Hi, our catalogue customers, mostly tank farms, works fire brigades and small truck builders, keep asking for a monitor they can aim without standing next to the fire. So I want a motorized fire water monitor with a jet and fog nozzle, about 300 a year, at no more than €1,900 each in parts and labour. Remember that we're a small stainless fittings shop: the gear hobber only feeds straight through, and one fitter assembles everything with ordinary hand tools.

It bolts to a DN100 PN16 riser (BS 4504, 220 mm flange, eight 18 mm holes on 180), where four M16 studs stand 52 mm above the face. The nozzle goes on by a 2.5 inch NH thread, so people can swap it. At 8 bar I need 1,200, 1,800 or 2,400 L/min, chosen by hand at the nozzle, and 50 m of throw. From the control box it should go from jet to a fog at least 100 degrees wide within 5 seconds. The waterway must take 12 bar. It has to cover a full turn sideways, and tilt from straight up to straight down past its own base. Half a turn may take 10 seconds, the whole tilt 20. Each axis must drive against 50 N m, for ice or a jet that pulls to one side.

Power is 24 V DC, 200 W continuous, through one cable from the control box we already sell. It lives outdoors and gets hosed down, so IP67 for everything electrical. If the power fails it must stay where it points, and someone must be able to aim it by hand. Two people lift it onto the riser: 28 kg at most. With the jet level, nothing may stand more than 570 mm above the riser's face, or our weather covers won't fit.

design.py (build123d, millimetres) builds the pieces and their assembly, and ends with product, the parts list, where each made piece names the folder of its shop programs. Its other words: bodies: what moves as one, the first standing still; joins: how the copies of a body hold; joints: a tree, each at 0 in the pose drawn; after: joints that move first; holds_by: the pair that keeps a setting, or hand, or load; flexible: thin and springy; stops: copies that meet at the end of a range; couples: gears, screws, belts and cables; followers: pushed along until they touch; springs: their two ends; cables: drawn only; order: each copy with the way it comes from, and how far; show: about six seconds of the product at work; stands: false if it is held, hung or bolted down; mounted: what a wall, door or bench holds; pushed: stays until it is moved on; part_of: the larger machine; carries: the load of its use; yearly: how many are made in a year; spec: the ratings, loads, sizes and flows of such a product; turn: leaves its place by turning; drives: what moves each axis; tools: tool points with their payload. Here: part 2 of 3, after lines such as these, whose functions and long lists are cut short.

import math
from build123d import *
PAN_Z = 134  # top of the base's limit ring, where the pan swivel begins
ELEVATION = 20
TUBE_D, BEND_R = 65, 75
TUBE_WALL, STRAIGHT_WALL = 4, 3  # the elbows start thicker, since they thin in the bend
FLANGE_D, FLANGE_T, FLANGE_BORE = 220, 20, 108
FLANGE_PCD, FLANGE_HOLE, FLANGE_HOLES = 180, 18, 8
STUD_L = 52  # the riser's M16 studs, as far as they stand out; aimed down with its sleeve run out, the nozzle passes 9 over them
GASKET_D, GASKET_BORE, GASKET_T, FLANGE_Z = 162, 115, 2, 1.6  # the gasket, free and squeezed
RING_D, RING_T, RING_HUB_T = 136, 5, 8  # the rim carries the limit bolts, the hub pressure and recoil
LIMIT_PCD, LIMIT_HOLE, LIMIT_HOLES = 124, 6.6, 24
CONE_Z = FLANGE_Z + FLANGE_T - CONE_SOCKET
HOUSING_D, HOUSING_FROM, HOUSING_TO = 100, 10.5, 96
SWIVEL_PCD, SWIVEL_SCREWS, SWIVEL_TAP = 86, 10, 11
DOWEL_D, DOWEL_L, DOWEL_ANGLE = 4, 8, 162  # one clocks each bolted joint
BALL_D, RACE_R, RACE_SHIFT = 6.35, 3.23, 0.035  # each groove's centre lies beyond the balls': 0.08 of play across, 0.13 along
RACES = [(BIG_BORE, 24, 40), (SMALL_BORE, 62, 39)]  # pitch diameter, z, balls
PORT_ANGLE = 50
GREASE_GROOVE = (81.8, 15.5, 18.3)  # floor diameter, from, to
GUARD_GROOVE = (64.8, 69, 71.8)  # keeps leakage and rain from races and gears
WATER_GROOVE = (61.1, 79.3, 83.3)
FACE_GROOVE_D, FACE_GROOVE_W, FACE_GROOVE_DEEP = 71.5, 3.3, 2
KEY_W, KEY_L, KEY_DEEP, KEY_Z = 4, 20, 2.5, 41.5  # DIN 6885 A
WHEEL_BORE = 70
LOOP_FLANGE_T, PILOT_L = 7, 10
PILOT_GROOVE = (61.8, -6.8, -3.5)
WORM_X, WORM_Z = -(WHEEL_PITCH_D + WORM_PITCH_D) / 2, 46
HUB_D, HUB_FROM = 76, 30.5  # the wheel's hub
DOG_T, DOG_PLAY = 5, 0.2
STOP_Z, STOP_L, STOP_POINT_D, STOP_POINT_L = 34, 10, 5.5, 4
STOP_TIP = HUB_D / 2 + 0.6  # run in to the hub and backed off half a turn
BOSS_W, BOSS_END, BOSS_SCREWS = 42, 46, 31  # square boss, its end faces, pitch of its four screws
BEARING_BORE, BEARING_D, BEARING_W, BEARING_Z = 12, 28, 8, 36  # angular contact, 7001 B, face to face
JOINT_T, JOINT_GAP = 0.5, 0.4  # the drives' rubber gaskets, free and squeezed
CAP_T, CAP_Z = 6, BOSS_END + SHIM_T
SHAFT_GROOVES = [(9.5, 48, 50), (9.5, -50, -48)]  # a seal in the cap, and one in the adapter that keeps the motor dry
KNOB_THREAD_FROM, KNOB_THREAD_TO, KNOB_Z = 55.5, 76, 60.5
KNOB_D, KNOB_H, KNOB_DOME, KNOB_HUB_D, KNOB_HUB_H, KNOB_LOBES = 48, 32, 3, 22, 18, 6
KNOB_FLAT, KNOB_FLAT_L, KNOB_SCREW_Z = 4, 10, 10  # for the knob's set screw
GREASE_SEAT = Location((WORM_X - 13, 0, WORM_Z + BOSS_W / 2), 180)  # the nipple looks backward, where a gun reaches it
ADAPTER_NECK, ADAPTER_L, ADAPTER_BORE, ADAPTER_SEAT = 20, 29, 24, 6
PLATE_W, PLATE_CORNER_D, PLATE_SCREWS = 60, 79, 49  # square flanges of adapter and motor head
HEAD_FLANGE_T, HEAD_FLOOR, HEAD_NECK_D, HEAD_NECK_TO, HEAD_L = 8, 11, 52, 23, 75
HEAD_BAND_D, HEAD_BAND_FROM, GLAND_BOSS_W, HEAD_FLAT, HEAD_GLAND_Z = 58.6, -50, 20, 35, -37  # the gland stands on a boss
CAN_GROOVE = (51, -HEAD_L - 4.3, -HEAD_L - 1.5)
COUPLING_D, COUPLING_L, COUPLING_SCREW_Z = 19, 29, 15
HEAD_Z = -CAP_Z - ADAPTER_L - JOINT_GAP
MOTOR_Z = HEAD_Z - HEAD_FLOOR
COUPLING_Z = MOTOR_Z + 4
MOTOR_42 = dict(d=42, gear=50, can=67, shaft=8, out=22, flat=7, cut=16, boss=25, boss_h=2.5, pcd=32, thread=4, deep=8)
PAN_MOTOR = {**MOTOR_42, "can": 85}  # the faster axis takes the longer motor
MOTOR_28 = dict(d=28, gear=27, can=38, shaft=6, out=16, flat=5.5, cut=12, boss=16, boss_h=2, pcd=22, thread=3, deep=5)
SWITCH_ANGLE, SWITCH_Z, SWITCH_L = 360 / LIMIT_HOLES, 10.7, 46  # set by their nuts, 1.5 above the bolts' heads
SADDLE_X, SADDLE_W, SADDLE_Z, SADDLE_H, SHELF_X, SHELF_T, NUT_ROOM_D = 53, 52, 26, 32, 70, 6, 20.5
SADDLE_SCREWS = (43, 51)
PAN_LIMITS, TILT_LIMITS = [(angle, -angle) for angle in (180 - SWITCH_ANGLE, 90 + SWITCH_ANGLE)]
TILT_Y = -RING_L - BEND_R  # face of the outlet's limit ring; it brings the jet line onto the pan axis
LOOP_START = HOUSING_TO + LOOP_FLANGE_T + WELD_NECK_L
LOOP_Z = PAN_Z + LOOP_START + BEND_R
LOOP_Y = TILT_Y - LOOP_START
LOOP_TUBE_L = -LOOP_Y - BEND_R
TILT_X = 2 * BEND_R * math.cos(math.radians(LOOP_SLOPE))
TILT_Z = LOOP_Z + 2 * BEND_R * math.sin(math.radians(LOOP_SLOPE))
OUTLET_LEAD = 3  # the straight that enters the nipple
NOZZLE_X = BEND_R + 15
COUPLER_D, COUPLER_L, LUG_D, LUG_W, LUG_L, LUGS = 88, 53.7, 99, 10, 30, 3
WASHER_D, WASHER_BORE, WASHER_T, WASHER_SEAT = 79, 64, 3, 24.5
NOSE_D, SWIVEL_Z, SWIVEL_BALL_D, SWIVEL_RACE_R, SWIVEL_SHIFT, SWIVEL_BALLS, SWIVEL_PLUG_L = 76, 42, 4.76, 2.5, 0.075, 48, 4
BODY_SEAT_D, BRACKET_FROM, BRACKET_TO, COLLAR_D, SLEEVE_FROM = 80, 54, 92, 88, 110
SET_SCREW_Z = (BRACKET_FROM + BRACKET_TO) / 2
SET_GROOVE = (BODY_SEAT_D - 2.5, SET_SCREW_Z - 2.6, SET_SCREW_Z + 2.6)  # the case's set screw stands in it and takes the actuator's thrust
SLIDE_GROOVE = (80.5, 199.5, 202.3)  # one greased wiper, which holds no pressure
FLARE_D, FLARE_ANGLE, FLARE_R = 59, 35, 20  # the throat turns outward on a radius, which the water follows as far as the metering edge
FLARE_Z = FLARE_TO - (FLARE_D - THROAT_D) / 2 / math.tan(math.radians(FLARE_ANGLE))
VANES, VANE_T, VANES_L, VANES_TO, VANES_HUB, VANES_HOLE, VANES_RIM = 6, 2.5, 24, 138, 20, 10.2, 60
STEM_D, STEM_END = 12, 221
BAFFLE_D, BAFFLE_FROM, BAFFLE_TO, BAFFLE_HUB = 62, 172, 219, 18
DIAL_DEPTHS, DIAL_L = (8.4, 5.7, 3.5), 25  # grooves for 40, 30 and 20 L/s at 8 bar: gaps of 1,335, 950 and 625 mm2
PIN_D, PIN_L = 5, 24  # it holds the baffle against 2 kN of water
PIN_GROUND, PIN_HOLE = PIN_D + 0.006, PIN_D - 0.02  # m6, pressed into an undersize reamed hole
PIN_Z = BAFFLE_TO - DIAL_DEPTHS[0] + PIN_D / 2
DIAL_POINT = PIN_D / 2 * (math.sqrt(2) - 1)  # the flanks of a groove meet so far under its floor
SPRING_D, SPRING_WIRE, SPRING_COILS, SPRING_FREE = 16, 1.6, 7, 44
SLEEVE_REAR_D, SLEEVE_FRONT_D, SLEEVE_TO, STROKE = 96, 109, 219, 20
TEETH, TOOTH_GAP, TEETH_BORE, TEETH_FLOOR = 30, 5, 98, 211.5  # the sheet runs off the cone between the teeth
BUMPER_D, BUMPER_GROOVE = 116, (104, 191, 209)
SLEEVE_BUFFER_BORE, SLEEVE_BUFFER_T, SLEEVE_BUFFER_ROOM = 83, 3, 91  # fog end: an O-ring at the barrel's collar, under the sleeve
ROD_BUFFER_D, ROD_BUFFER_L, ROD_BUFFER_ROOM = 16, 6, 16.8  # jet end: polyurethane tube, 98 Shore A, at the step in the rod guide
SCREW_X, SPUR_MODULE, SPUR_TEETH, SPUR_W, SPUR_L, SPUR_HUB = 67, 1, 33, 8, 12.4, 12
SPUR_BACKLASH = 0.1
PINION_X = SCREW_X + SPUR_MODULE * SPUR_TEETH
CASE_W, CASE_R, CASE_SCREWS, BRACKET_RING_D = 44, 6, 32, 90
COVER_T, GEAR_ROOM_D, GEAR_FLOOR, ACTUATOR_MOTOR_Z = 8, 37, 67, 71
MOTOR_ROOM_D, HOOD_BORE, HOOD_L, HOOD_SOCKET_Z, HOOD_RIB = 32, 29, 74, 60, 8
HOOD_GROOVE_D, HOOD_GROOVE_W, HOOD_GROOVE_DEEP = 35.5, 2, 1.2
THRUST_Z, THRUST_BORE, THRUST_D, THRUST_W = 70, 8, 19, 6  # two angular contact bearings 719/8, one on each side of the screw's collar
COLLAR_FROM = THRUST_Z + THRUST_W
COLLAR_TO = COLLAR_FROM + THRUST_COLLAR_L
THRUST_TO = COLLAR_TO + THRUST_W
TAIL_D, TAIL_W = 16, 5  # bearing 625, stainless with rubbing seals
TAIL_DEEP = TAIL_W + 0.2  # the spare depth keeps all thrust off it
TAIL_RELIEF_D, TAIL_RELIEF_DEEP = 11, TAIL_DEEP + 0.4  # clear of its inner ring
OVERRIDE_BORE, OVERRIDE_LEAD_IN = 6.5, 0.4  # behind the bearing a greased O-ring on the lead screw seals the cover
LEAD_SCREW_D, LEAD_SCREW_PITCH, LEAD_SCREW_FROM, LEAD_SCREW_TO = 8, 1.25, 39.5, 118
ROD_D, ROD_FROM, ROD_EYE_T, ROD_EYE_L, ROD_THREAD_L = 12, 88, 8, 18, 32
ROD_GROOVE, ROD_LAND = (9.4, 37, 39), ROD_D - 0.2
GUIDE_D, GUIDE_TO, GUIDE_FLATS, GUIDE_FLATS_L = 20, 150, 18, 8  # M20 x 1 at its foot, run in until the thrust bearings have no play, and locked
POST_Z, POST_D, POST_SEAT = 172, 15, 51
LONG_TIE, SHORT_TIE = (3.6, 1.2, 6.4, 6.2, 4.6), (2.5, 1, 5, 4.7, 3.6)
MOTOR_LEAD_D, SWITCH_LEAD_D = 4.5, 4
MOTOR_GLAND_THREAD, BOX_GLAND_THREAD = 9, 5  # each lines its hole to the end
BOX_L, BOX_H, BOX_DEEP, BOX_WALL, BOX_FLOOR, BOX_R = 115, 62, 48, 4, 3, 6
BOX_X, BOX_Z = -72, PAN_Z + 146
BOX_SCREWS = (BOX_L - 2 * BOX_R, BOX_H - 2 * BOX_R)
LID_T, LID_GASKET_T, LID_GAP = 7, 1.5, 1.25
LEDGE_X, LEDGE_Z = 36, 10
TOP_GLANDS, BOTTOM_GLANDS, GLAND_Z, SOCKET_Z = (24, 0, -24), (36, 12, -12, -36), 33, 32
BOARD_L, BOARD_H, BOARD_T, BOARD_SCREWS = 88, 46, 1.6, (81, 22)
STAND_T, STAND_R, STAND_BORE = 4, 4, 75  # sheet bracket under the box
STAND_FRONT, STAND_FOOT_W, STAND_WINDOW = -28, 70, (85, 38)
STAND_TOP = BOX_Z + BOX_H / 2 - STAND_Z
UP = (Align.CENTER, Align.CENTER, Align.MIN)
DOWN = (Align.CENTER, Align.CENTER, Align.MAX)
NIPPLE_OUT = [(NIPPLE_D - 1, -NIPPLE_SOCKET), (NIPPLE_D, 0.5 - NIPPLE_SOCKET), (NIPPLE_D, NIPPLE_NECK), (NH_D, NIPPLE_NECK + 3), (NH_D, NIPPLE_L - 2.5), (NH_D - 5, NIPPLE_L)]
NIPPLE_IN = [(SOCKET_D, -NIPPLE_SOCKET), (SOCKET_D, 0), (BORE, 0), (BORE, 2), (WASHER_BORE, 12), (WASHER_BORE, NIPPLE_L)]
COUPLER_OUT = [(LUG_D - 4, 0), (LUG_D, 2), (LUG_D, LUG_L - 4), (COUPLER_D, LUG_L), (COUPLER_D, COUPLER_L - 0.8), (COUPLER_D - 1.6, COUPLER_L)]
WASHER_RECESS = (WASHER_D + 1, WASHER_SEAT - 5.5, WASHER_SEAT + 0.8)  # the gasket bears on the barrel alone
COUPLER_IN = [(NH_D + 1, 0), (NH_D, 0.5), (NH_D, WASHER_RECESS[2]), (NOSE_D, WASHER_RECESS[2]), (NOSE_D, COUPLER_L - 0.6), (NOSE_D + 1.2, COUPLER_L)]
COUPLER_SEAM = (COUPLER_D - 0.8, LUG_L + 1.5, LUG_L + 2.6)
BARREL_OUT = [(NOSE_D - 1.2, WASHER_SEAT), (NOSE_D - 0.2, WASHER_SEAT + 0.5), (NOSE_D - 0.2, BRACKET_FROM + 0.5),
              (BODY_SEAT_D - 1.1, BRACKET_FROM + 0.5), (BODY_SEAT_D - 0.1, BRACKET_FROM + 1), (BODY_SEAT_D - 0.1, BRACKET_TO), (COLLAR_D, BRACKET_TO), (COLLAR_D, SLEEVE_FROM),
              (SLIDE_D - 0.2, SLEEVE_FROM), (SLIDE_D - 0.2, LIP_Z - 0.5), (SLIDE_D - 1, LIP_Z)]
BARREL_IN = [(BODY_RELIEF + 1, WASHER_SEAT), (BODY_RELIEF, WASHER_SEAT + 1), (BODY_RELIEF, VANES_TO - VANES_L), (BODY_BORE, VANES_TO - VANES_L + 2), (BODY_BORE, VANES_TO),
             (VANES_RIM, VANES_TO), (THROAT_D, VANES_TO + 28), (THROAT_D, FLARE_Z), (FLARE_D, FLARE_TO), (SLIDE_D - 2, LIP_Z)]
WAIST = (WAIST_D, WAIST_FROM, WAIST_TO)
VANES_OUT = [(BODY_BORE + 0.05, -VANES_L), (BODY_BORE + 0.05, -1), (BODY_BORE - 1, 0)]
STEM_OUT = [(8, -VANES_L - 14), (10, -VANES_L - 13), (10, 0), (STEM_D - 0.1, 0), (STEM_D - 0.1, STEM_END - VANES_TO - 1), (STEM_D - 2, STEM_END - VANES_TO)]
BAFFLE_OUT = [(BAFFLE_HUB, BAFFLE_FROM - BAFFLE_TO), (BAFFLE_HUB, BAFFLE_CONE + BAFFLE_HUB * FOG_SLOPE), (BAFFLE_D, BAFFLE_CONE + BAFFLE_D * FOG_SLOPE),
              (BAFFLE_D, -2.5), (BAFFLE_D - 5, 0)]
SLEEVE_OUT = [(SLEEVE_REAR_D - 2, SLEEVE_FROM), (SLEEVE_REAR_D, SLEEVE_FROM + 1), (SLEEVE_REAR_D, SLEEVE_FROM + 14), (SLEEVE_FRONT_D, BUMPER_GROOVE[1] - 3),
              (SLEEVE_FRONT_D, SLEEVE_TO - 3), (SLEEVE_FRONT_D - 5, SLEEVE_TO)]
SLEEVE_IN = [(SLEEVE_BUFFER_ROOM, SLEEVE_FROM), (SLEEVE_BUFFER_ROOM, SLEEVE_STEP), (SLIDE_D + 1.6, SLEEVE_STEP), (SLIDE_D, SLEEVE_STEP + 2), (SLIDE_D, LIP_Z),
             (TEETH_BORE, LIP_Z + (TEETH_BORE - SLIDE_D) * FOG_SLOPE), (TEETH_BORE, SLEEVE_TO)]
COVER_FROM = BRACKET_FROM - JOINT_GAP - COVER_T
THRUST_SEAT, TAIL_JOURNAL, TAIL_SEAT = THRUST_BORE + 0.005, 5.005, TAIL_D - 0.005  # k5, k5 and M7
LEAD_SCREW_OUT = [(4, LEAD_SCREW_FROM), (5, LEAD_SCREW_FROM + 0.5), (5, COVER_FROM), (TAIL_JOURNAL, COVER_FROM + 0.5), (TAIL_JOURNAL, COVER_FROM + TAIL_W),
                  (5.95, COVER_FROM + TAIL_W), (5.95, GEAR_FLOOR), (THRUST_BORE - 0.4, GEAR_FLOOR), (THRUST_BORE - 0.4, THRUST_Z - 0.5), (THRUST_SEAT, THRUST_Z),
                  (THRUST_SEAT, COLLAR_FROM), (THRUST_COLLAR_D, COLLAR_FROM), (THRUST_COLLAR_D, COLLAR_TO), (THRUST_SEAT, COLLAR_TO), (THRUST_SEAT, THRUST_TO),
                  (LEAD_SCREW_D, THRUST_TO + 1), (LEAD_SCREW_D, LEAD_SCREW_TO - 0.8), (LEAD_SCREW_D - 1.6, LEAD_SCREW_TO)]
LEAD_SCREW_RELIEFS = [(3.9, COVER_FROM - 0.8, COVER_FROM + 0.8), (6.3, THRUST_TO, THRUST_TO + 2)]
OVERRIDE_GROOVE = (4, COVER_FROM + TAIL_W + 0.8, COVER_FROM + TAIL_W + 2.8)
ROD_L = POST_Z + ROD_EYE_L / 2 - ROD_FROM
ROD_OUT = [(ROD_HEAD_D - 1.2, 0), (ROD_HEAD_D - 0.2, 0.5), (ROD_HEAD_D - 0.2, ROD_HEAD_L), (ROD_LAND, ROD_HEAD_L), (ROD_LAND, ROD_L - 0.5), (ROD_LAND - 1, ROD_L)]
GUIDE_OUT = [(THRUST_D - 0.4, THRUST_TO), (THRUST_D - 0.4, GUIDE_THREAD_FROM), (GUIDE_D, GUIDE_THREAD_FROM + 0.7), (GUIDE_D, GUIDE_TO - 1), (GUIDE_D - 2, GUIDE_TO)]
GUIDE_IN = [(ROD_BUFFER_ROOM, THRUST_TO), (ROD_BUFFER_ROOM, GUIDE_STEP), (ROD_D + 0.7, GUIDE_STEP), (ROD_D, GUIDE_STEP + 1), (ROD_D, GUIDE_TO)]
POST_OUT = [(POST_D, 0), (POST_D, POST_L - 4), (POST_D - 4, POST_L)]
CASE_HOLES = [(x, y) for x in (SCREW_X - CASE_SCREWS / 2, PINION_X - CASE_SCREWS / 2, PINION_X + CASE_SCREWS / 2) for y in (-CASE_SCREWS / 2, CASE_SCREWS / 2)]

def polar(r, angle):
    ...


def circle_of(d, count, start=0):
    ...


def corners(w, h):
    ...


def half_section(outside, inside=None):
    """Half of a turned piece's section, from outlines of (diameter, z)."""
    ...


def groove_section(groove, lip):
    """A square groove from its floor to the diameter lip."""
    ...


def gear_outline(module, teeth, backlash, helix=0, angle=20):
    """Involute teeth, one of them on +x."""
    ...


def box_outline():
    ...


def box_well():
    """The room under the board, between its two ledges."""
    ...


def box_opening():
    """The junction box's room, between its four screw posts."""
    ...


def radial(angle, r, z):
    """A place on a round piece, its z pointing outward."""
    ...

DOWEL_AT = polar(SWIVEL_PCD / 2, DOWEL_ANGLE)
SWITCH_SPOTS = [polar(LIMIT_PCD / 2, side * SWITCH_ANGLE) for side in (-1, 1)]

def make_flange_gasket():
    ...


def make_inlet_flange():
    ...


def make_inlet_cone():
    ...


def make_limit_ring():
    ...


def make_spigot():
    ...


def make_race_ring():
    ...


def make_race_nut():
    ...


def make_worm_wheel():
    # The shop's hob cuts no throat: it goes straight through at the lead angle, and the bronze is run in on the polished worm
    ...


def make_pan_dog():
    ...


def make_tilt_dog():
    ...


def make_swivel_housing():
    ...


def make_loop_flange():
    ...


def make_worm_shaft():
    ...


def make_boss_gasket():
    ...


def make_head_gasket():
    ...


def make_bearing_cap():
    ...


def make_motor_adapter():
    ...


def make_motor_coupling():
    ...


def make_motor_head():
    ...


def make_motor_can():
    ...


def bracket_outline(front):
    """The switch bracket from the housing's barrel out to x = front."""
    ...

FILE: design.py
def make_switch_bracket():
    with BuildPart() as bracket:
        extrude(bracket_outline(SHELF_X), SHELF_T)
        extrude(bracket_outline(SADDLE_X), SADDLE_H)
        with Locations(*[(x, y, SHELF_T) for x, y in SWITCH_SPOTS]):
            Cylinder(NUT_ROOM_D / 2, SADDLE_H, align=UP, mode=Mode.SUBTRACT)
            Hole(12.2 / 2)
        with Locations(*[radial(0, SADDLE_X, z - SADDLE_Z) for z in SADDLE_SCREWS]):
            Hole(4.5 / 2, 6)
    return bracket.part


# ---------------------------------------------------------------- loop and outlet
def tube_section(wall=TUBE_WALL):
    with BuildSketch() as section:
        Circle(TUBE_D / 2)
        Circle(TUBE_D / 2 - wall, mode=Mode.SUBTRACT)
    return section.sketch


def make_elbow():
    with BuildPart() as elbow:
        revolve(tube_section(), Axis((BEND_R, 0, 0), (0, 1, 0)), 90)
    return elbow.part


def make_loop_tube():
    with BuildPart() as tube:
        extrude(tube_section(STRAIGHT_WALL), LOOP_TUBE_L)
    return tube.part


def make_outlet_elbow():
    with BuildPart() as elbow:
        revolve(tube_section(), Axis((BEND_R, 0, 0), (0, 1, 0)), 90)
        extrude(tube_section(), -OUTLET_LEAD)
    return elbow.part


def make_outlet_nipple():
    with BuildPart() as nipple:
        revolve(half_section(NIPPLE_OUT, NIPPLE_IN), Axis.Z)
    return nipple.part


# ---------------------------------------------------------------- nozzle
def lug_outline():
    with BuildSketch() as outline:
        Circle(COUPLER_D / 2)
        with PolarLocations(LUG_D / 2, LUGS):
            Rectangle(LUG_D / 4, LUG_W)
        fillet([v for v in outline.vertices() if abs(math.hypot(v.X, v.Y) - COUPLER_D / 2) < 0.01], 5.2)
    return outline.sketch


def make_nozzle_coupling():
    with BuildPart() as coupling:
        revolve(half_section(COUPLER_OUT, COUPLER_IN), Axis.Z)
        revolve(groove_section(WASHER_RECESS, NOSE_D - 1), Axis.Z, mode=Mode.SUBTRACT)
        revolve(groove_section(COUPLER_SEAM, LUG_D), Axis.Z, mode=Mode.SUBTRACT)
        with Locations((0, 0, SWIVEL_Z)):
            Torus(NOSE_D / 2 - SWIVEL_SHIFT, SWIVEL_RACE_R, mode=Mode.SUBTRACT)
        with Locations(radial(90, COUPLER_D / 2, SWIVEL_Z)):  # the balls are fed in here
            Hole(6 / 2, 8)
        with BuildSketch():  # all but the spanner lugs comes off the rim
            Circle(LUG_D)
            add(lug_outline(), mode=Mode.SUBTRACT)
        extrude(amount=LUG_L, mode=Mode.SUBTRACT)
    return coupling.part


def make_nozzle_gasket():
    with BuildPart() as gasket:
        Cylinder(WASHER_D / 2, WASHER_T, align=UP)
        Hole(WASHER_BORE / 2)
    return gasket.part


def make_nozzle_barrel():
    with BuildPart() as barrel:
        revolve(half_section(BARREL_OUT, BARREL_IN), Axis.Z)
        fillet(barrel.edges().filter_by(GeomType.CIRCLE).filter_by_position(Axis.Z, FLARE_Z - 0.1, FLARE_Z + 0.1), FLARE_R)
        for groove in (SET_GROOVE, WAIST, SLIDE_GROOVE):
            revolve(groove_section(groove, COLLAR_D), Axis.Z, mode=Mode.SUBTRACT)
        with Locations((0, 0, SWIVEL_Z)):
            Torus(NOSE_D / 2 + SWIVEL_SHIFT, SWIVEL_RACE_R, mode=Mode.SUBTRACT)
    return barrel.part


def vane_windows():
    with BuildSketch() as windows:
        Circle(VANES_RIM / 2)
        Circle(VANES_HUB / 2, mode=Mode.SUBTRACT)
        with PolarLocations(VANES_RIM / 4, VANES):
            Rectangle(VANES_RIM / 2 + 2, VANE_T, mode=Mode.SUBTRACT)
        fillet(windows.vertices(), 3.2)
    return windows.sketch


def make_straightener():
    with BuildPart() as straightener:
        revolve(half_section(VANES_OUT), Axis.Z)
        Hole(VANES_HOLE / 2)
        extrude(vane_windows(), VANES_L, dir=(0, 0, -1), mode=Mode.SUBTRACT)
    return straightener.part


def make_stem():
    with BuildPart() as stem:
        revolve(half_section(STEM_OUT), Axis.Z)
        with Locations(radial(0, 0, PIN_Z - VANES_TO)):
            Hole(PIN_HOLE / 2)
    return stem.part


def dial_groove(depth):
    """Round-bottomed, so that the pin beds along its length. Its flanks rise to ridges, from which the pin slides home."""
    flank = depth + DIAL_POINT
    with BuildSketch() as section:
        Polygon((0, -flank), (flank + 1, 1), (-flank - 1, 1), align=None)
        fillet(section.vertices().sort_by(Axis.Y)[0], PIN_D / 2)
    with BuildPart() as groove:
        extrude(Plane.YZ * section.sketch, DIAL_L / 2, both=True)
        for x in (DIAL_L / 2, -DIAL_L / 2):
            with BuildSketch(Plane.YZ.offset(x)):
                add(section.sketch)
                split(bisect_by=Plane.YZ)
            revolve(axis=Axis((x, 0, 0), (0, 0, -x)), revolution_arc=180)
    return groove.part


def make_baffle():
    grooves = [Rot(0, 0, 60 * k) * dial_groove(depth) for k, depth in enumerate(DIAL_DEPTHS)]
    with BuildPart() as baffle:
        revolve(half_section(BAFFLE_OUT), Axis.Z)
        Hole(STEM_D / 2)
        for groove in grooves:  # the pin lies in one of them, whose depth sets the flow
            add(groove, mode=Mode.SUBTRACT)
    return baffle.part


def make_baffle_spring():
    with BuildPart() as spring:
        Cylinder(SPRING_D / 2, BAFFLE_FROM - VANES_TO, align=UP)
        Hole(SPRING_D / 2 - SPRING_WIRE)
    return spring.part


def make_pattern_sleeve():
    with BuildPart() as sleeve:
        revolve(half_section(SLEEVE_OUT, SLEEVE_IN), Axis.Z)
        revolve(groove_section(BUMPER_GROOVE, BUMPER_D), Axis.Z, mode=Mode.SUBTRACT)
        with Locations((0, 0, TEETH_FLOOR)):  # fog teeth
            with PolarLocations(SLEEVE_FRONT_D / 2, TEETH):
                Box(20, TOOTH_GAP, 10, align=UP, mode=Mode.SUBTRACT)
        with Locations(radial(0, POST_SEAT, POST_Z)):
            Cylinder(POST_D / 2 + 0.5, 10, align=UP, mode=Mode.SUBTRACT)
            Hole(6 / 2, 12)
    return sleeve.part


def make_bumper():
    floor, start, end = BUMPER_GROOVE
    with BuildPart() as bumper:
        Cylinder(BUMPER_D / 2, end - start, align=UP)
        fillet(bumper.edges().filter_by(GeomType.CIRCLE), 2.5)
        Hole(floor / 2)
    return bumper.part


# ---------------------------------------------------------------- pattern actuator
def cover_outline():
    with BuildSketch() as outline:
        with Locations(((SCREW_X + PINION_X) / 2, 0)):
            RectangleRounded(PINION_X - SCREW_X + CASE_W, CASE_W, CASE_R)
    return outline.sketch


def case_outline():
    with BuildSketch() as outline:
        Circle(BRACKET_RING_D / 2)
        Rectangle(PINION_X, CASE_W, align=(Align.MIN, Align.CENTER))
        fillet([v for v in outline.vertices() if 0 < v.X < BRACKET_RING_D / 2 - 1], 10)
        add(cover_outline())
    return outline.sketch


def hood_outline():
    with BuildSketch() as outline:
        RectangleRounded(CASE_W, CASE_W, CASE_R)
    return outline.sketch


def d_bore():
    """Fits the flatted shaft of the pattern motor, and the lead screw's."""
    with BuildSketch() as bore:
        Circle(MOTOR_28["shaft"] / 2 + 0.02)
        with Locations((MOTOR_28["flat"] - MOTOR_28["shaft"] / 2 + 0.03, 0)):
            Rectangle(2, 6, align=(Align.MIN, Align.CENTER), mode=Mode.SUBTRACT)
    return bore.sketch


def gear_room():
    with BuildSketch() as room:
        with Locations((SCREW_X, 0), (PINION_X, 0)):
            Circle(GEAR_ROOM_D / 2)
    return room.sketch

def make_actuator_case():
    with BuildPart() as case:
        extrude(Pos(0, 0, BRACKET_FROM) * case_outline(), BRACKET_TO - BRACKET_FROM)
        extrude(Pos(0, 0, BRACKET_FROM) * gear_room(), GEAR_FLOOR - BRACKET_FROM, mode=Mode.SUBTRACT)
        with Locations((0, 0, BRACKET_TO)):
            CounterSinkHole(BODY_SEAT_D / 2, BODY_SEAT_D / 2 + 0.6, counter_sink_angle=90)
            with Locations((SCREW_X, 0)):
                CounterBoreHole(13 / 2, THRUST_D / 2, BRACKET_TO - THRUST_Z)
                Hole(GUIDE_D / 2, BRACKET_TO - THRUST_TO)
            with Locations((PINION_X, 0)):
                CounterBoreHole(MOTOR_28["boss"] / 2 + 0.05, MOTOR_ROOM_D / 2, BRACKET_TO - ACTUATOR_MOTOR_Z)
                with PolarLocations(MOTOR_28["pcd"] / 2, 4, 45):
                    Hole(3.4 / 2)
            with Locations(*CASE_HOLES[2:]):
                Hole(4.5 / 2)
        with Locations(*[(x, y, BRACKET_FROM) for x, y in CASE_HOLES[:2]]):
            Hole(4 / 2, 10)
        with Locations(radial(90, BRACKET_RING_D / 2, SET_SCREW_Z)):
            Hole(5 / 2, 7)
    return case.part


def make_cover_gasket():
    with BuildPart() as gasket:
        extrude(cover_outline(), JOINT_T)
        extrude(gear_room(), JOINT_T, mode=Mode.SUBTRACT)
        with Locations(*CASE_HOLES):
            Hole(4.5 / 2)
    return gasket.part


def make_gear_cover():
    with BuildPart() as cover:
        extrude(cover_outline(), COVER_T)
        with Locations(Plane((SCREW_X, 0, 0), z_dir=(0, 0, -1))):
            CounterBoreHole(TAIL_RELIEF_D / 2, TAIL_SEAT / 2, TAIL_DEEP, TAIL_RELIEF_DEEP)
        with Locations((SCREW_X, 0, COVER_T)):
            CounterSinkHole(OVERRIDE_BORE / 2, OVERRIDE_BORE / 2 + OVERRIDE_LEAD_IN, counter_sink_angle=90)
        with Locations(*CASE_HOLES):
            Hole(4.5 / 2)
    return cover.part


def make_motor_hood():
    with BuildPart() as hood:
        extrude(hood_outline(), HOOD_L)
        with Locations(*[place for u in (-HOOD_RIB, HOOD_RIB) for place in ((u, CASE_W / 2 + 1), (CASE_W / 2 + 1, u))]):
            Cylinder(3, HOOD_L, align=UP, mode=Mode.SUBTRACT)  # flutes along the top and the near side
        Cylinder(MOTOR_ROOM_D / 2 - 0.05, 2, align=DOWN)
        Hole(HOOD_BORE / 2, HOOD_L - 4)
        revolve(groove_section((HOOD_GROOVE_D - HOOD_GROOVE_W, 0, HOOD_GROOVE_DEEP), HOOD_GROOVE_D + HOOD_GROOVE_W), Axis.Z, mode=Mode.SUBTRACT)
        with GridLocations(CASE_SCREWS, CASE_SCREWS, 2, 2):
            Hole(4 / 2, 11)
        with Locations(radial(-90, CASE_W / 2, HOOD_SOCKET_Z)):
            Hole(16 / 2, 12)
    return hood.part


def make_spur_gear():
    with BuildPart() as gear:
        extrude(gear_outline(SPUR_MODULE, SPUR_TEETH, SPUR_BACKLASH), SPUR_W)
        Cylinder(SPUR_HUB / 2, SPUR_L, align=UP)
        extrude(d_bore(), SPUR_L, mode=Mode.SUBTRACT)
    return gear.part


def make_lead_screw():
    with BuildPart() as screw:
        revolve(half_section(LEAD_SCREW_OUT), Axis.Z)
        for groove in (*LEAD_SCREW_RELIEFS, OVERRIDE_GROOVE):
            revolve(groove_section(groove, 10), Axis.Z, mode=Mode.SUBTRACT)
        with Locations((MOTOR_28["flat"] - MOTOR_28["shaft"] / 2, 0, COVER_FROM + TAIL_W)):  # flat for the gear
            Box(2, 8, GEAR_FLOOR - COVER_FROM - TAIL_W, align=(Align.MIN, Align.CENTER, Align.MIN), mode=Mode.SUBTRACT)
    return screw.part


def make_push_rod():
    with BuildPart() as rod:
        revolve(half_section(ROD_OUT), Axis.Z)
        revolve(groove_section(ROD_GROOVE, ROD_D + 2), Axis.Z, mode=Mode.SUBTRACT)
        Hole(LEAD_SCREW_D / 2, ROD_THREAD_L)
        with Locations((ROD_EYE_T / 2 + 5, 0, ROD_L), (-ROD_EYE_T / 2 - 5, 0, ROD_L)):
            Box(10, ROD_D + 2, ROD_EYE_L, align=DOWN, mode=Mode.SUBTRACT)
        with Locations(radial(0, 0, POST_Z - ROD_FROM)):
            Hole(6.2 / 2)
    return rod.part


def make_rod_guide():
    with BuildPart() as guide:
        revolve(half_section(GUIDE_OUT, GUIDE_IN), Axis.Z)
        with Locations(*[(0, side * (GUIDE_FLATS / 2 + 5), GUIDE_TO) for side in (1, -1)]):  # for the spanner
            Box(GUIDE_D, 10, GUIDE_FLATS_L, align=DOWN, mode=Mode.SUBTRACT)
    return guide.part


def make_rod_buffer():
    with BuildPart() as buffer:
        Cylinder(ROD_BUFFER_D / 2, ROD_BUFFER_L, align=UP)
        Hole(ROD_D / 2)
    return buffer.part


def make_drive_post():
    with BuildPart() as post:
        revolve(half_section(POST_OUT), Axis.Z)
        Hole(6.2 / 2)
    return post.part


# ---------------------------------------------------------------- junction box
def make_junction_box():
    with BuildPart() as box:
        extrude(box_outline(), BOX_DEEP)
        extrude(Pos(0, 0, LEDGE_Z) * box_opening(), BOX_DEEP, mode=Mode.SUBTRACT)
        extrude(Pos(0, 0, BOX_FLOOR) * box_well(), LEDGE_Z, mode=Mode.SUBTRACT)
        with Locations((0, 0, 0), (0, 0, BOX_DEEP)):
            with GridLocations(*BOX_SCREWS, 2, 2):
                Hole(4 / 2, 10)
        with Locations((0, 0, LEDGE_Z)):
            with GridLocations(*BOARD_SCREWS, 2, 2):
                Hole(3 / 2, 5.5)
        with Locations(*GLAND_SEATS):
            Hole(12 / 2, BOX_WALL + 1)
        with Locations(SOCKET_SEAT):
            Hole(20 / 2, BOX_WALL + 1)
    return box.part


def make_lid_gasket():
    with BuildPart() as gasket:
        with BuildSketch():
            add(box_outline())
            add(box_opening(), mode=Mode.SUBTRACT)
            with GridLocations(*BOX_SCREWS, 2, 2):
                Circle(4.5 / 2, mode=Mode.SUBTRACT)
        extrude(amount=LID_GASKET_T)
    return gasket.part


def make_box_lid():
    with BuildPart() as lid:
        extrude(box_outline(), LID_T)
        chamfer(lid.edges().group_by(Axis.Z)[-1], 1)
        extrude(box_opening(), LID_T - BOX_FLOOR, mode=Mode.SUBTRACT)
        with Locations((0, 0, LID_T)):
            with GridLocations(*BOX_SCREWS, 2, 2):
                CounterBoreHole(4.5 / 2, 8 / 2, 3)
    return lid.part


STAND_HOLES = circle_of(SWIVEL_PCD, SWIVEL_SCREWS)[4:7]  # it shares three of the loop's screws


def make_box_bracket():
    with BuildPart() as bracket:
        with BuildSketch(Plane.XZ) as side:
            Polygon((STAND_FRONT, 0), (STAND_FRONT, STAND_T), (BOX_X + STAND_T, STAND_T), (BOX_X + STAND_T, STAND_TOP), (BOX_X, STAND_TOP), (BOX_X, 0), align=None)
            fillet(side.vertices().sort_by_distance((BOX_X + STAND_T, STAND_T, 0))[0], STAND_R)
            fillet(side.vertices().sort_by_distance((BOX_X, 0, 0))[0], STAND_R + STAND_T)
        extrude(amount=STAND_FOOT_W / 2, both=True)
        with BuildSketch(Plane.YZ.offset(BOX_X)):  # the plate that the box lies on
            with Locations((0, STAND_TOP - BOX_H / 2)):
                add(box_outline())
        extrude(amount=STAND_T)
        with BuildSketch(Plane.YZ.offset(BOX_X)):
            with Locations((0, STAND_TOP - BOX_H / 2)):
                RectangleRounded(*STAND_WINDOW, BOX_R)
                with GridLocations(*BOX_SCREWS, 2, 2):
                    Circle(4.5 / 2)
        extrude(amount=STAND_T, mode=Mode.SUBTRACT)
        Hole(STAND_BORE / 2)
        with Locations(*STAND_HOLES):
            Hole(5.5 / 2, STAND_T)
    return bracket.part


def make_junction_board():
    with BuildPart() as board:
        Box(BOARD_L, BOARD_H, BOARD_T, align=UP)
        with GridLocations(*BOARD_SCREWS, 2, 2):
            Hole(3.2 / 2)
    return board.part


# ---------------------------------------------------------------- bought parts
def hexagon(flats, z, height):
    with BuildPart() as prism:
        with Locations((0, 0, z)):
            Cylinder(0.578 * flats, height, align=UP)
        chamfer(prism.edges().filter_by(GeomType.CIRCLE), 0.06 * flats)
        with BuildSketch(Plane.XY.offset(z)):
            RegularPolygon(flats / 2, 6, major_radius=False)
        extrude(amount=height, mode=Mode.INTERSECT)
    return prism.part


def make_cap_screw(d, length):
    head, key = {3: (5.5, 2.5), 4: (7, 3), 5: (8.5, 4), 6: (10, 5)}[d]
    with BuildPart() as screw:
        revolve(half_section([(0.76 * d, -length), (d, 0.12 * d - length), (d, 0), (head, 0), (head, 0.9 * d), (0.9 * head, d)]), Axis.Z)
        with BuildSketch(Plane.XY.offset(d)):
            RegularPolygon(key / 2, 6, major_radius=False)
        extrude(amount=-0.55 * d, mode=Mode.SUBTRACT)
    return screw.part


def make_washer_screw(d, length):
    """A cap screw with its captive washer; the length counts from under the head."""
    with BuildPart() as screw:
        add(Pos(0, 0, 1) * make_cap_screw(d, length))
        Cylinder(d, 1, align=UP)
    return screw.part


def make_stop_screw():
    with BuildPart() as screw:
        add(make_set_screw(8, STOP_L - STOP_POINT_L))
        Cylinder(STOP_POINT_D / 2, STOP_L, align=DOWN)
        with BuildSketch():
            RegularPolygon(2, 6, major_radius=False)
        extrude(amount=-3, mode=Mode.SUBTRACT)
    return screw.part


def make_set_screw(d, length):
    with BuildPart() as screw:
        revolve(half_section([(d - 1.2, -length), (d, 0.6 - length), (d, 0)]), Axis.Z)
        with BuildSketch():
            RegularPolygon(d / 4, 6, major_radius=False)
        extrude(amount=-0.39 * min(length, d), mode=Mode.SUBTRACT)
    return screw.part


def make_hex_bolt(d, length, flats, head):
    with BuildPart() as bolt:
        add(hexagon(flats, 0, head))
        revolve(half_section([(d - 1.2, -length), (d, 0.6 - length), (d, 0)]), Axis.Z)
    return bolt.part


def make_stud():
    with BuildPart() as stud:
        Cylinder(16 / 2, STUD_L, align=DOWN)
        chamfer(stud.edges().group_by(Axis.Z)[0], 0.6)
    return stud.part


def make_nut(d, flats, height):
    with BuildPart() as nut:
        add(hexagon(flats, 0, height))
        Hole(d / 2)
    return nut.part


def make_lock_nut():
    with BuildPart() as nut:
        add(hexagon(16, 0, 8.4))
        revolve(half_section([(15, 8.4), (15, 10.3), (12.8, 11.4)]), Axis.Z)
        Hole(10 / 2)
    return nut.part


def make_dome_nut():
    with BuildPart() as nut:
        add(hexagon(8, 0, 4))
        Cylinder(3.75, 6.25, align=UP)
        with Locations((0, 0, 6.25)):
            Sphere(3.75)
        Hole(5 / 2, 7.5)
    return nut.part


def make_round(d, length, bore=0):
    """A pin, stud or washer."""
    with BuildPart() as piece:
        Cylinder(d / 2, length, align=UP)
        if bore:
            Hole(bore / 2)
        else:
            chamfer(piece.edges().filter_by(GeomType.CIRCLE), min(d / 10, 1))
    return piece.part


def make_o_ring(bore, cord):
    with BuildPart() as ring:
        Torus((bore + cord) / 2, cord / 2)
    return ring.part


def make_ball(d):
    with BuildPart() as ball:
        Sphere(d / 2)
    return ball.part


def make_bearing(bore, d, width, angular=False):
    shoulder, rim, ball = bore + 0.32 * (d - bore), d - 0.3 * (d - bore), 0.29 * (d - bore)
    low_rim = d - 0.15 * (d - bore) if angular else rim  # an angular contact bearing takes its thrust on the upper rim
    with BuildPart() as inner:
        revolve(half_section([(shoulder, 0), (shoulder, width)], [(bore + 0.6, 0), (bore, 0.3), (bore, width - 0.3), (bore + 0.6, width)]), Axis.Z)
        with Locations((0, 0, width / 2)):
            Torus((bore + d) / 4, ball / 2 + 0.03, mode=Mode.SUBTRACT)
    with BuildPart() as outer:
        revolve(half_section([(d, 0), (d, width)], [(low_rim, 0), (low_rim, 0.3), (shoulder + 0.1, 0.3), (shoulder + 0.1, width - 0.3), (rim, width - 0.3), (rim, width)]), Axis.Z)
        with Locations((0, 0, width / 2)):
            Torus((bore + d) / 4, ball / 2)
    return inner.part, outer.part


def make_key():
    with BuildPart() as key:
        with BuildSketch():
            SlotOverall(KEY_L, KEY_W)
        extrude(amount=KEY_W)
    return key.part


def make_gear_motor(d, gear, can, shaft, out, flat, cut, boss, boss_h, pcd, thread, deep):
    """Case and output shaft of a planetary gear motor; its face lies on z = 0."""
    end = -gear - can
    with BuildPart() as case:
        revolve(half_section([(0.3 * d, end - 2), (0.3 * d, end), (d - 2.2, end), (d - 0.2, end + 1), (d - 0.2, -gear), (d, -gear),
                              (d, -0.4), (d - 0.8, 0), (boss, 0), (boss, boss_h)]), Axis.Z)
        with PolarLocations(pcd / 2, 4, 45):
            Hole(thread / 2, deep)
        Hole(shaft / 2 + 0.05, deep)
        with Locations((0, 0.33 * d, end), (0, -0.33 * d, end)):  # terminals
            Box(0.09 * d, 0.5, 6, align=DOWN)
    with BuildPart() as output:
        revolve(half_section([(shaft, -deep), (shaft, out - 0.4), (shaft - 0.8, out)]), Axis.Z)
        with Locations((flat, 0, out)):
            Box(shaft, shaft, cut, align=DOWN, mode=Mode.SUBTRACT)
    return case.part, output.part


def make_handwheel():
    with BuildPart() as knob:
        with BuildSketch(Plane.XY.offset(KNOB_HUB_H)) as star:
            Circle(KNOB_D / 2)
            with PolarLocations(0.58 * KNOB_D, KNOB_LOBES):
                Circle(0.17 * KNOB_D, mode=Mode.SUBTRACT)
            fillet(star.vertices(), 2.5)
        extrude(amount=KNOB_H - KNOB_HUB_H)
        dome = (KNOB_D ** 2 / 4 + KNOB_DOME ** 2) / (2 * KNOB_DOME)
        with Locations((0, 0, KNOB_H - dome)):
            Sphere(dome, mode=Mode.INTERSECT)
        Cylinder(KNOB_HUB_D / 2, KNOB_HUB_H, align=UP)
        Hole(10 / 2, 18)
        with Locations(radial(0, KNOB_HUB_D / 2, KNOB_SCREW_Z)):
            Hole(4 / 2, 8)
    return knob.part


def make_gland(thread):
    with BuildPart() as gland:
        revolve(half_section([(10.6, -thread), (12, 0.7 - thread), (12, 0), (12.4, 0), (12.4, 6), (14.4, 6), (14.4, 15), (13, 18), (9.5, 20)], [(7.8, -thread), (7.8, 4), (5.4, 6), (5.4, 20)]), Axis.Z)
        for z, height in ((0, 4), (6, 7)):
            add(hexagon(15, z, height) - Cylinder(5, 40, mode=Mode.PRIVATE))
    return gland.part


def make_grease_nipple():
    """DIN 71412 C: its head looks along +x."""
    with BuildPart() as head:
        revolve(half_section([(6, 0), (6, 4.5), (4.9, 5.9), (4.9, 7.3), (6.5, 8.3), (6.5, 9.4), (3.2, 12)]), Axis.Z)
    with BuildPart() as nipple:
        revolve(half_section([(4.8, -5.5), (6, -4.9), (6, 0)]), Axis.Z)
        add(hexagon(9, 0, 12.5), rotation=(0, 0, 30))
        add(radial(0, 0, 8) * head.part)
        Hole(1.25, 6)
    return nipple.part


def make_proximity_switch():
    with BuildPart() as switch:
        revolve(half_section([(10.4, 0), (10.4, 0.6), (12, 1.4), (12, SWITCH_L - 8), (10.6, SWITCH_L - 8), (10.6, SWITCH_L - 3), (6.5, SWITCH_L - 2), (6, SWITCH_L)]), Axis.Z)
    return switch.part


def make_trunk_socket():
    with BuildPart() as socket:
        revolve(half_section([(17, -11), (17, -7), (20, -7), (20, 0), (22, 0), (22, 14), (21, 14.5)]), Axis.Z)
        add(hexagon(25, 0, 4))
        with Locations((0, 0, 14.5)):
            Hole(9, 9)
            with Locations(*circle_of(13, 9), *circle_of(5, 3)):
                Cylinder(0.6, 9, align=DOWN)
            with Locations((0, 8.7, 0)):  # key
                Box(2, 1.6, 9, align=DOWN)
    return socket.part


def make_pattern_socket():
    with BuildPart() as socket:
        revolve(half_section([(14.6, -8), (16, -7.3), (16, 0), (12, 0), (12, 13.5), (11, 14)]), Axis.Z)
        add(hexagon(18, 0, 4))
        with Locations((0, 0, 14)):
            Hole(8.7 / 2, 9)
    return socket.part


def make_pattern_plug():
    """Angled: its lead leaves along -y."""
    with BuildPart() as plug:
        revolve(half_section([(14, 6), (15, 6.5), (15, 17), (13, 17), (13, 28), (10, 30)]), Axis.Z)
        with BuildSketch(Plane.XZ):
            with Locations((0, 23)):
                Circle(5.5)
        extrude(amount=22, taper=4)
        with Locations((0, 0, 6)):
            Cylinder(12 / 2, 8, align=UP, mode=Mode.SUBTRACT)
    return plug.part


def make_cable_tie(d, lead, size):
    """Drawn tight round a tube or lead of diameter d and a second lead, which lies against it on +x."""
    width, strap, *head = size
    apart = (d + lead) / 2
    angle = math.degrees(math.acos((d - lead) / 2 / apart))
    with BuildPart() as tie:
        with BuildSketch():
            for grown, mode in ((strap, Mode.ADD), (0, Mode.SUBTRACT)):
                (x0, y0), (x1, y1) = polar(d / 2 + grown, angle), polar(lead / 2 + grown, angle)
                Circle(d / 2 + grown, mode=mode)
                Polygon((x0, -y0), (apart + x1, -y1), (apart + x1, y1), (x0, y0), align=None, mode=mode)
                with Locations((apart, 0)):
                    Circle(lead / 2 + grown, mode=mode)
        extrude(amount=width / 2, both=True)
        with Locations((-d / 2 - head[2] / 2, 0)):
            Box(head[2], head[0], head[1])
    return tie.part


# ---------------------------------------------------------------- where the sub-assemblies stand
def frame(origin, x, z):
    return Plane(origin, x_dir=x, z_dir=z).location


def lifted(z):
    return Pos(0, 0, z)


def spread(points, z):
    return [Pos(x, y, z) for x, y in points]


def in_joint(z):
    """A flat gasket in the gap that begins at z."""
    return lifted(z + (JOINT_GAP - JOINT_T) / 2)


def seated(groove):
    return lifted((groove[1] + groove[2]) / 2)


FLIP = Rot(180, 0, 0)
PAN = lifted(PAN_Z)
TILT = frame((TILT_X, TILT_Y, TILT_Z), (1, 0, 0), (0, -1, 0))
SWIVELS = [PAN, TILT]  # the housings
ROTORS = [PAN, TILT * Rot(0, 0, ELEVATION)]  # the spigots
WORMS = [swivel * frame((WORM_X, 0, WORM_Z), (0, 0, 1), (0, 1, 0)) for swivel in SWIVELS]
JET = Location((TILT_X, 0, TILT_Z), (0, -ELEVATION, 0))
NIPPLE = JET * frame((BEND_R + OUTLET_LEAD, 0, 0), (0, 0, 1), (1, 0, 0))
NOZZLE = JET * frame((NOZZLE_X, 0, 0), (0, 0, 1), (1, 0, 0))
SLOPE = Vector(TILT_X, 0, TILT_Z - LOOP_Z).normalized()
ELBOWS = [frame((0, 0, PAN_Z + LOOP_START), (0, -1, 0), (0, 0, 1)), frame((0, LOOP_Y, LOOP_Z), SLOPE, (0, -1, 0)), frame((TILT_X, LOOP_Y, TILT_Z), -SLOPE, (0, -1, 0))]
BOX = frame((BOX_X, 0, BOX_Z), (0, -1, 0), (-1, 0, 0))
GLAND_SEATS = [frame((x, side * BOX_H / 2, GLAND_Z), (0, 0, 1), (0, side, 0)) for side, row in ((1, TOP_GLANDS), (-1, BOTTOM_GLANDS)) for x in row]
SOCKET_SEAT = frame((-BOX_L / 2, 0, SOCKET_Z), (0, 1, 0), (-1, 0, 0))
HOOD = NOZZLE * Pos(PINION_X, 0, BRACKET_TO)
MOTOR_GLANDS = [worm * radial(0, HEAD_FLAT, HEAD_Z + HEAD_GLAND_Z) for worm in WORMS]
HOOD_SOCKET = HOOD * frame((0, -CASE_W / 2, HOOD_SOCKET_Z), (0, 0, -1), (0, -1, 0))
SWITCHES = [swivel * Pos(spot) * Rot(0, 0, 30) for swivel in SWIVELS for spot in SWITCH_SPOTS]
LIMITS = [rotor * Pos(*polar(LIMIT_PCD / 2, angle)) for rotor, pair in zip(ROTORS, (PAN_LIMITS, TILT_LIMITS)) for angle in pair]
STUDS = spread(circle_of(FLANGE_PCD, FLANGE_HOLES // 2, 1.5 * 360 / FLANGE_HOLES), FLANGE_Z + FLANGE_T)
LOOP_HOLES = [[swivel * Rot(0, 0, 360 * k / SWIVEL_SCREWS) * Pos(SWIVEL_PCD / 2, 0, HOUSING_TO + LOOP_FLANGE_T) for k in range(SWIVEL_SCREWS)] for swivel in SWIVELS]
LOOP_SCREWS = LOOP_HOLES[0][:4] + LOOP_HOLES[0][9:] + LOOP_HOLES[1][:5] + LOOP_HOLES[1][8:]
LOOP_BOLTS = LOOP_HOLES[0][7:9] + LOOP_HOLES[1][5:8]  # hexagon heads under the elbows, where no key reaches
RING_SCREWS = [rotor * Rot(0, 0, 360 * k / SWIVEL_SCREWS) * Pos(SWIVEL_PCD / 2, 0, -RING_HUB_T) * FLIP for rotor in ROTORS for k in range(SWIVEL_SCREWS)]
PLUG_L, RACE_DEEP = (5, 6), RACE_R - RACE_SHIFT  # the port plugs are set just clear of the balls
WORM_BEARINGS = [lifted(BEARING_Z), FLIP * lifted(BEARING_Z)]
THRUST_BEARINGS = [Pos(SCREW_X, 0, COLLAR_FROM) * FLIP, Pos(SCREW_X, 0, COLLAR_TO)]
DOWELS = [place * Pos(*DOWEL_AT, -DOWEL_L / 2) for swivel, rotor in zip(SWIVELS, ROTORS) for place in (rotor, swivel * lifted(HOUSING_TO))]
# The pattern lead is tied to the outlet elbow and to the first elbow, and hangs between them on the side away from the loop
OUTLET = JET * frame((BEND_R, 0, 0), (0, -1, 0), (-1, 0, 0))
ELBOW_TIES = [elbow * Pos(BEND_R, 0) * Rot(0, bend, 0) * Pos(-BEND_R, 0) * Rot(0, 0, side) for elbow, bend, side in ((ELBOWS[0], 20, 150), (OUTLET, 20, 195))]
LOOM_TIES = [Plane(origin, x_dir=Vector(along).cross(Vector(beside)).cross(Vector(along)), z_dir=along).location for origin, along, beside in (
    ((38, -44, 251), (-3, -2, 0.6), (0, 0, 1)), ((158, -182, 338), (-2, -0.3, -3), (0, -1, 0)), ((38, -194, 228), (-3, 1, -0.5), (0, -1, 0)))]

if __name__ == "__main__":
    spigot, wheel, housing, worm_shaft = make_spigot(), make_worm_wheel(), make_swivel_housing(), make_worm_shaft()
    race_ring, race_nut = make_race_ring(), make_race_nut()
    limit_ring, loop_flange, elbow, spur_gear = make_limit_ring(), make_loop_flange(), make_elbow(), make_spur_gear()
    cap, adapter, coupling, motor_head, can = make_bearing_cap(), make_motor_adapter(), make_motor_coupling(), make_motor_head(), make_motor_can()
    switch_bracket, switch, handwheel, nipple = make_switch_bracket(), make_proximity_switch(), make_handwheel(), make_grease_nipple()
    motor_gland, box_gland = make_gland(MOTOR_GLAND_THREAD), make_gland(BOX_GLAND_THREAD)
    boss_gasket, head_gasket = make_boss_gasket(), make_head_gasket()
    (pan_case, pan_shaft), (tilt_case, tilt_shaft), (small_case, small_shaft) = (make_gear_motor(**size) for size in (PAN_MOTOR, MOTOR_42, MOTOR_28))
    worm_inner, worm_outer = make_bearing(BEARING_BORE, BEARING_D, BEARING_W, angular=True)
    thrust_inner, thrust_outer = make_bearing(THRUST_BORE, THRUST_D, THRUST_W, angular=True)
    tail_inner, tail_outer = make_bearing(5, TAIL_D, TAIL_W)
    m3x6, m3x8, m4x10, m4x12, m4x16, m4x55, m5x16, m5x20 = (make_cap_screw(*size) for size in ((3, 6), (3, 8), (4, 10), (4, 12), (4, 16), (4, 55), (5, 16), (5, 20)))
    ball, key, m6_nut, m10_nut, m12_nut = make_ball(BALL_D), make_key(), make_nut(6, 10, 5.2), make_nut(10, 16, 5), make_nut(12, 17, 4)
    stud, washer, m16_nut, limit_bolt = make_stud(), make_round(30, 3, 17), make_nut(16, 24, 14.8), make_hex_bolt(6, 20, 10, 4)
    m5_bolt, loop_screw, dowel, pilot_seal = make_hex_bolt(5, 16, 8, 3.5), make_washer_screw(5, 16), make_round(DOWEL_D, DOWEL_L), make_o_ring(61, 2.5)
    swivel_ball, long_tie, short_tie = make_ball(SWIVEL_BALL_D), make_cable_tie(TUBE_D, MOTOR_LEAD_D, LONG_TIE), make_cable_tie(SWITCH_LEAD_D, SWITCH_LEAD_D, SHORT_TIE)
    boss_screws = corners(BOSS_SCREWS, BOSS_SCREWS)
    assembly = Compound(children=[
        Location() * make_flange_gasket(),  # Flange gasket-1
        lifted(FLANGE_Z) * make_inlet_flange(),  # Inlet flange-1
        lifted(CONE_Z) * make_inlet_cone(),  # Inlet cone-1
        *[place * lifted(STUD_L - FLANGE_Z - FLANGE_T) * stud for place in STUDS],  # Flange stud
        *[place * washer for place in STUDS],  # Flange washer
        *[place * lifted(3) * m16_nut for place in STUDS],  # Flange nut
        *[rotor * limit_ring for rotor in ROTORS],  # Limit ring
        *[place * m5_bolt for place in RING_SCREWS],  # Ring screw
        *[place * lifted(5.2) * limit_bolt for place in LIMITS],  # Limit bolt
        *[place * lifted(z) * m6_nut for place in LIMITS for z in (0, -RING_T - 5.2)],  # Limit nut
        *[rotor * spigot for rotor in ROTORS],  # Spigot
        *[rotor * race_ring for rotor in ROTORS],  # Race ring
        *[rotor * race_nut for rotor in ROTORS],  # Race nut
        *[rotor * radial(0, WHEEL_BORE / 2 - KEY_DEEP, KEY_Z) * key for rotor in ROTORS],  # Wheel key
        *[rotor * lifted(WORM_Z) * wheel for rotor in ROTORS],  # Worm wheel
        ROTORS[0] * lifted(HUB_FROM + DOG_PLAY) * make_pan_dog(),  # Pan dog-1
        ROTORS[1] * lifted(HUB_FROM + DOG_PLAY) * make_tilt_dog(),  # Tilt dog-1
        *[swivel * radial(0, STOP_TIP + STOP_L, STOP_Z) * make_stop_screw() for swivel in SWIVELS],  # Stop screw
        *[place * dowel for place in DOWELS],  # Dowel
        *[rotor * lifted(FACE_GROOVE_DEEP / 2) * make_o_ring(69, 2.5) for rotor in ROTORS],  # Face seal
        *[rotor * seated(GREASE_GROOVE) * make_o_ring(81, 2) for rotor in ROTORS],  # Grease seal
        *[rotor * seated(GUARD_GROOVE) * make_o_ring(64, 2) for rotor in ROTORS],  # Guard seal
        *[rotor * seated(WATER_GROOVE) * make_o_ring(61, 3) for rotor in ROTORS],  # Water seal
        *[swivel * housing for swivel in SWIVELS],  # Swivel housing
        *[swivel * Pos(*polar(d / 2, PORT_ANGLE + 360 * k / count), z) * ball for swivel in SWIVELS for d, z, count in RACES for k in range(count)],  # Ball
        *[swivel * radial(PORT_ANGLE, RACES[0][0] / 2 + RACE_DEEP + PLUG_L[0], RACES[0][1]) * make_set_screw(8, PLUG_L[0]) for swivel in SWIVELS],  # Short port plug
        *[swivel * radial(PORT_ANGLE, RACES[1][0] / 2 + RACE_DEEP + PLUG_L[1], RACES[1][1]) * make_set_screw(8, PLUG_L[1]) for swivel in SWIVELS],  # Long port plug
        *[swivel * GREASE_SEAT * nipple for swivel in SWIVELS],  # Grease nipple
        *[worm * worm_shaft for worm in WORMS],  # Worm shaft
        *[worm * place * worm_inner for worm in WORMS for place in WORM_BEARINGS],  # Worm bearing inner ring
        *[worm * place * worm_outer for worm in WORMS for place in WORM_BEARINGS],  # Worm bearing outer ring
        *[worm * seated(groove) * make_o_ring(9.5, 1.5) for worm in WORMS for groove in SHAFT_GROOVES],  # Shaft seal
        *[worm * lifted(z) * boss_gasket for worm in WORMS for z in (BOSS_END, -CAP_Z)],  # Boss gasket
        *[worm * lifted(CAP_Z) * cap for worm in WORMS],  # Bearing cap
        *[worm * place * m4x12 for worm in WORMS for place in spread(boss_screws, CAP_Z + CAP_T)],  # Cap screw
        *[worm * lifted(KNOB_Z - 5) * m10_nut for worm in WORMS],  # Handwheel locknut
        *[worm * lifted(KNOB_Z) * handwheel for worm in WORMS],  # Handwheel
        *[worm * radial(0, KNOB_FLAT + 6, KNOB_Z + KNOB_SCREW_Z) * make_set_screw(4, 6) for worm in WORMS],  # Handwheel screw
        *[worm * lifted(-CAP_Z) * adapter for worm in WORMS],  # Motor adapter
        *[worm * place * FLIP * m4x12 for worm in WORMS for place in spread(boss_screws, -CAP_Z - ADAPTER_SEAT)],  # Adapter screw
        *[worm * in_joint(HEAD_Z) * head_gasket for worm in WORMS],  # Head gasket
        *[worm * lifted(HEAD_Z) * motor_head for worm in WORMS],  # Motor head
        *[worm * place * FLIP * m5x16 for worm in WORMS for place in spread(corners(PLATE_SCREWS, PLATE_SCREWS), HEAD_Z - HEAD_FLANGE_T)],  # Head screw
        WORMS[0] * lifted(MOTOR_Z) * pan_case,  # Pan gear motor-1
        WORMS[0] * lifted(MOTOR_Z) * pan_shaft,  # Pan motor shaft-1
        WORMS[1] * lifted(MOTOR_Z) * tilt_case,  # Tilt gear motor-1
        WORMS[1] * lifted(MOTOR_Z) * tilt_shaft,  # Tilt motor shaft-1
        *[worm * place * m4x12 for worm in WORMS for place in spread(circle_of(MOTOR_42["pcd"], 4, 45), MOTOR_Z + 6)],  # Motor screw
        *[worm * lifted(COUPLING_Z) * coupling for worm in WORMS],  # Motor coupling
        *[worm * radial(0, 3 + 6, COUPLING_Z + COUPLING_SCREW_Z) * make_set_screw(5, 6) for worm in WORMS],  # Coupling screw
        *[worm * lifted(HEAD_Z) * seated(CAN_GROOVE) * make_o_ring(51, 2) for worm in WORMS],  # Can seal
        *[worm * lifted(HEAD_Z - HEAD_L) * can for worm in WORMS],  # Motor can
        *[place * motor_gland for place in MOTOR_GLANDS],  # Motor gland
        *[swivel * lifted(SADDLE_Z) * switch_bracket for swivel in SWIVELS],  # Switch bracket

        *[swivel * radial(0, SADDLE_X, z) * m4x10 for swivel in SWIVELS for z in SADDLE_SCREWS],  # Bracket screw
        *[place * lifted(SWITCH_Z) * switch for place in SWITCHES],  # Proximity switch
        *[place * lifted(z) * m12_nut for place in SWITCHES for z in (SADDLE_Z + SHELF_T, SADDLE_Z - 4)],  # Switch nut
        *[swivel * lifted(HOUSING_TO) * loop_flange for swivel in SWIVELS],  # Loop flange
        *[swivel * lifted(HOUSING_TO) * seated(PILOT_GROOVE) * pilot_seal for swivel in SWIVELS],  # Pilot seal
        *[place * loop_screw for place in LOOP_SCREWS],  # Loop screw
        *[place * m5_bolt for place in LOOP_BOLTS],  # Loop bolt
        *[place * elbow for place in ELBOWS],  # Elbow
        frame((0, -BEND_R, LOOP_Z), (1, 0, 0), (0, -1, 0)) * make_loop_tube(),  # Loop tube-1
        OUTLET * make_outlet_elbow(),  # Outlet elbow-1
        NIPPLE * make_outlet_nipple(),  # Outlet nipple-1
        NOZZLE * make_nozzle_coupling(),  # Nozzle coupling-1
        NOZZLE * lifted(WASHER_SEAT - WASHER_T) * make_nozzle_gasket(),  # Nozzle gasket-1
        NOZZLE * make_nozzle_barrel(),  # Nozzle barrel-1
        *[NOZZLE * Pos(x, y, SWIVEL_Z) * swivel_ball for x, y in circle_of(NOSE_D, SWIVEL_BALLS, 90)],  # Coupling ball
        NOZZLE * radial(90, NOSE_D / 2 + SWIVEL_RACE_R - SWIVEL_SHIFT + SWIVEL_PLUG_L, SWIVEL_Z) * make_set_screw(6, SWIVEL_PLUG_L),  # Coupling plug-1
        NOZZLE * lifted(SLEEVE_FROM + SLEEVE_BUFFER_T / 2) * make_o_ring(SLEEVE_BUFFER_BORE, SLEEVE_BUFFER_T),  # Sleeve buffer-1
        NOZZLE * seated(SLIDE_GROOVE) * make_o_ring(80, 2),  # Sleeve seal-1
        NOZZLE * lifted(VANES_TO) * make_straightener(),  # Straightener-1
        NOZZLE * lifted(VANES_TO) * make_stem(),  # Stem-1
        NOZZLE * lifted(VANES_TO - VANES_L) * FLIP * make_lock_nut(),  # Stem nut-1
        NOZZLE * lifted(VANES_TO) * make_baffle_spring(),  # Baffle spring-1
        NOZZLE * lifted(BAFFLE_TO) * make_baffle(),  # Baffle-1
        NOZZLE * radial(0, -PIN_L / 2, PIN_Z) * make_round(PIN_GROUND, PIN_L),  # Dial pin-1
        NOZZLE * make_pattern_sleeve(),  # Pattern sleeve-1
        NOZZLE * lifted(BUMPER_GROOVE[1]) * make_bumper(),  # Bumper-1
        NOZZLE * make_actuator_case(),  # Actuator case-1
        NOZZLE * radial(90, SET_GROOVE[0] / 2 + 6, SET_SCREW_Z) * make_set_screw(5, 6),  # Case set screw-1
        NOZZLE * in_joint(COVER_FROM + COVER_T) * make_cover_gasket(),  # Cover gasket-1
        NOZZLE * lifted(COVER_FROM) * make_gear_cover(),  # Gear cover-1
        *[NOZZLE * place * FLIP * m4x16 for place in spread(CASE_HOLES[:2], COVER_FROM)],  # Cover screw
        *[NOZZLE * place * FLIP * m4x55 for place in spread(CASE_HOLES[2:], COVER_FROM)],  # Hood screw
        HOOD * make_motor_hood(),  # Motor hood-1
        HOOD * lifted(HOOD_GROOVE_DEEP / 2) * make_o_ring(34, 1.5),  # Hood seal-1
        HOOD_SOCKET * make_pattern_socket(),  # Pattern socket-1
        HOOD_SOCKET * make_pattern_plug(),  # Pattern plug-1
        NOZZLE * Pos(PINION_X, 0, ACTUATOR_MOTOR_Z) * FLIP * small_case,  # Pattern gear motor-1
        NOZZLE * Pos(PINION_X, 0, ACTUATOR_MOTOR_Z) * FLIP * small_shaft,  # Pattern motor shaft-1
        *[NOZZLE * Pos(PINION_X, 0, 0) * place * FLIP * m3x8 for place in spread(circle_of(MOTOR_28["pcd"], 4, 45), GEAR_FLOOR)],  # Pattern motor screw
        *[NOZZLE * Pos(x, 0, GEAR_FLOOR - SPUR_L - 0.2) * spur_gear for x in (PINION_X, SCREW_X)],  # Spur gear
        NOZZLE * Pos(SCREW_X, 0, 0) * make_lead_screw(),  # Lead screw-1
        *[NOZZLE * place * thrust_inner for place in THRUST_BEARINGS],  # Thrust bearing inner ring
        *[NOZZLE * place * thrust_outer for place in THRUST_BEARINGS],  # Thrust bearing outer ring
        NOZZLE * Pos(SCREW_X, 0, 0) * seated(OVERRIDE_GROOVE) * make_o_ring(4, 1.5),  # Override seal-1
        NOZZLE * Pos(SCREW_X, 0, COVER_FROM) * tail_inner,  # Tail bearing inner ring-1
        NOZZLE * Pos(SCREW_X, 0, COVER_FROM) * tail_outer,  # Tail bearing outer ring-1
        NOZZLE * Pos(SCREW_X, 0, COVER_FROM) * FLIP * make_dome_nut(),  # Override nut-1
        NOZZLE * Pos(SCREW_X, 0, 0) * make_rod_guide(),  # Rod guide-1
        NOZZLE * Pos(SCREW_X, 0, ROD_FROM) * make_push_rod(),  # Push rod-1
        NOZZLE * Pos(SCREW_X, 0, ROD_FROM) * seated(ROD_GROOVE) * make_o_ring(9, 1.5),  # Rod seal-1
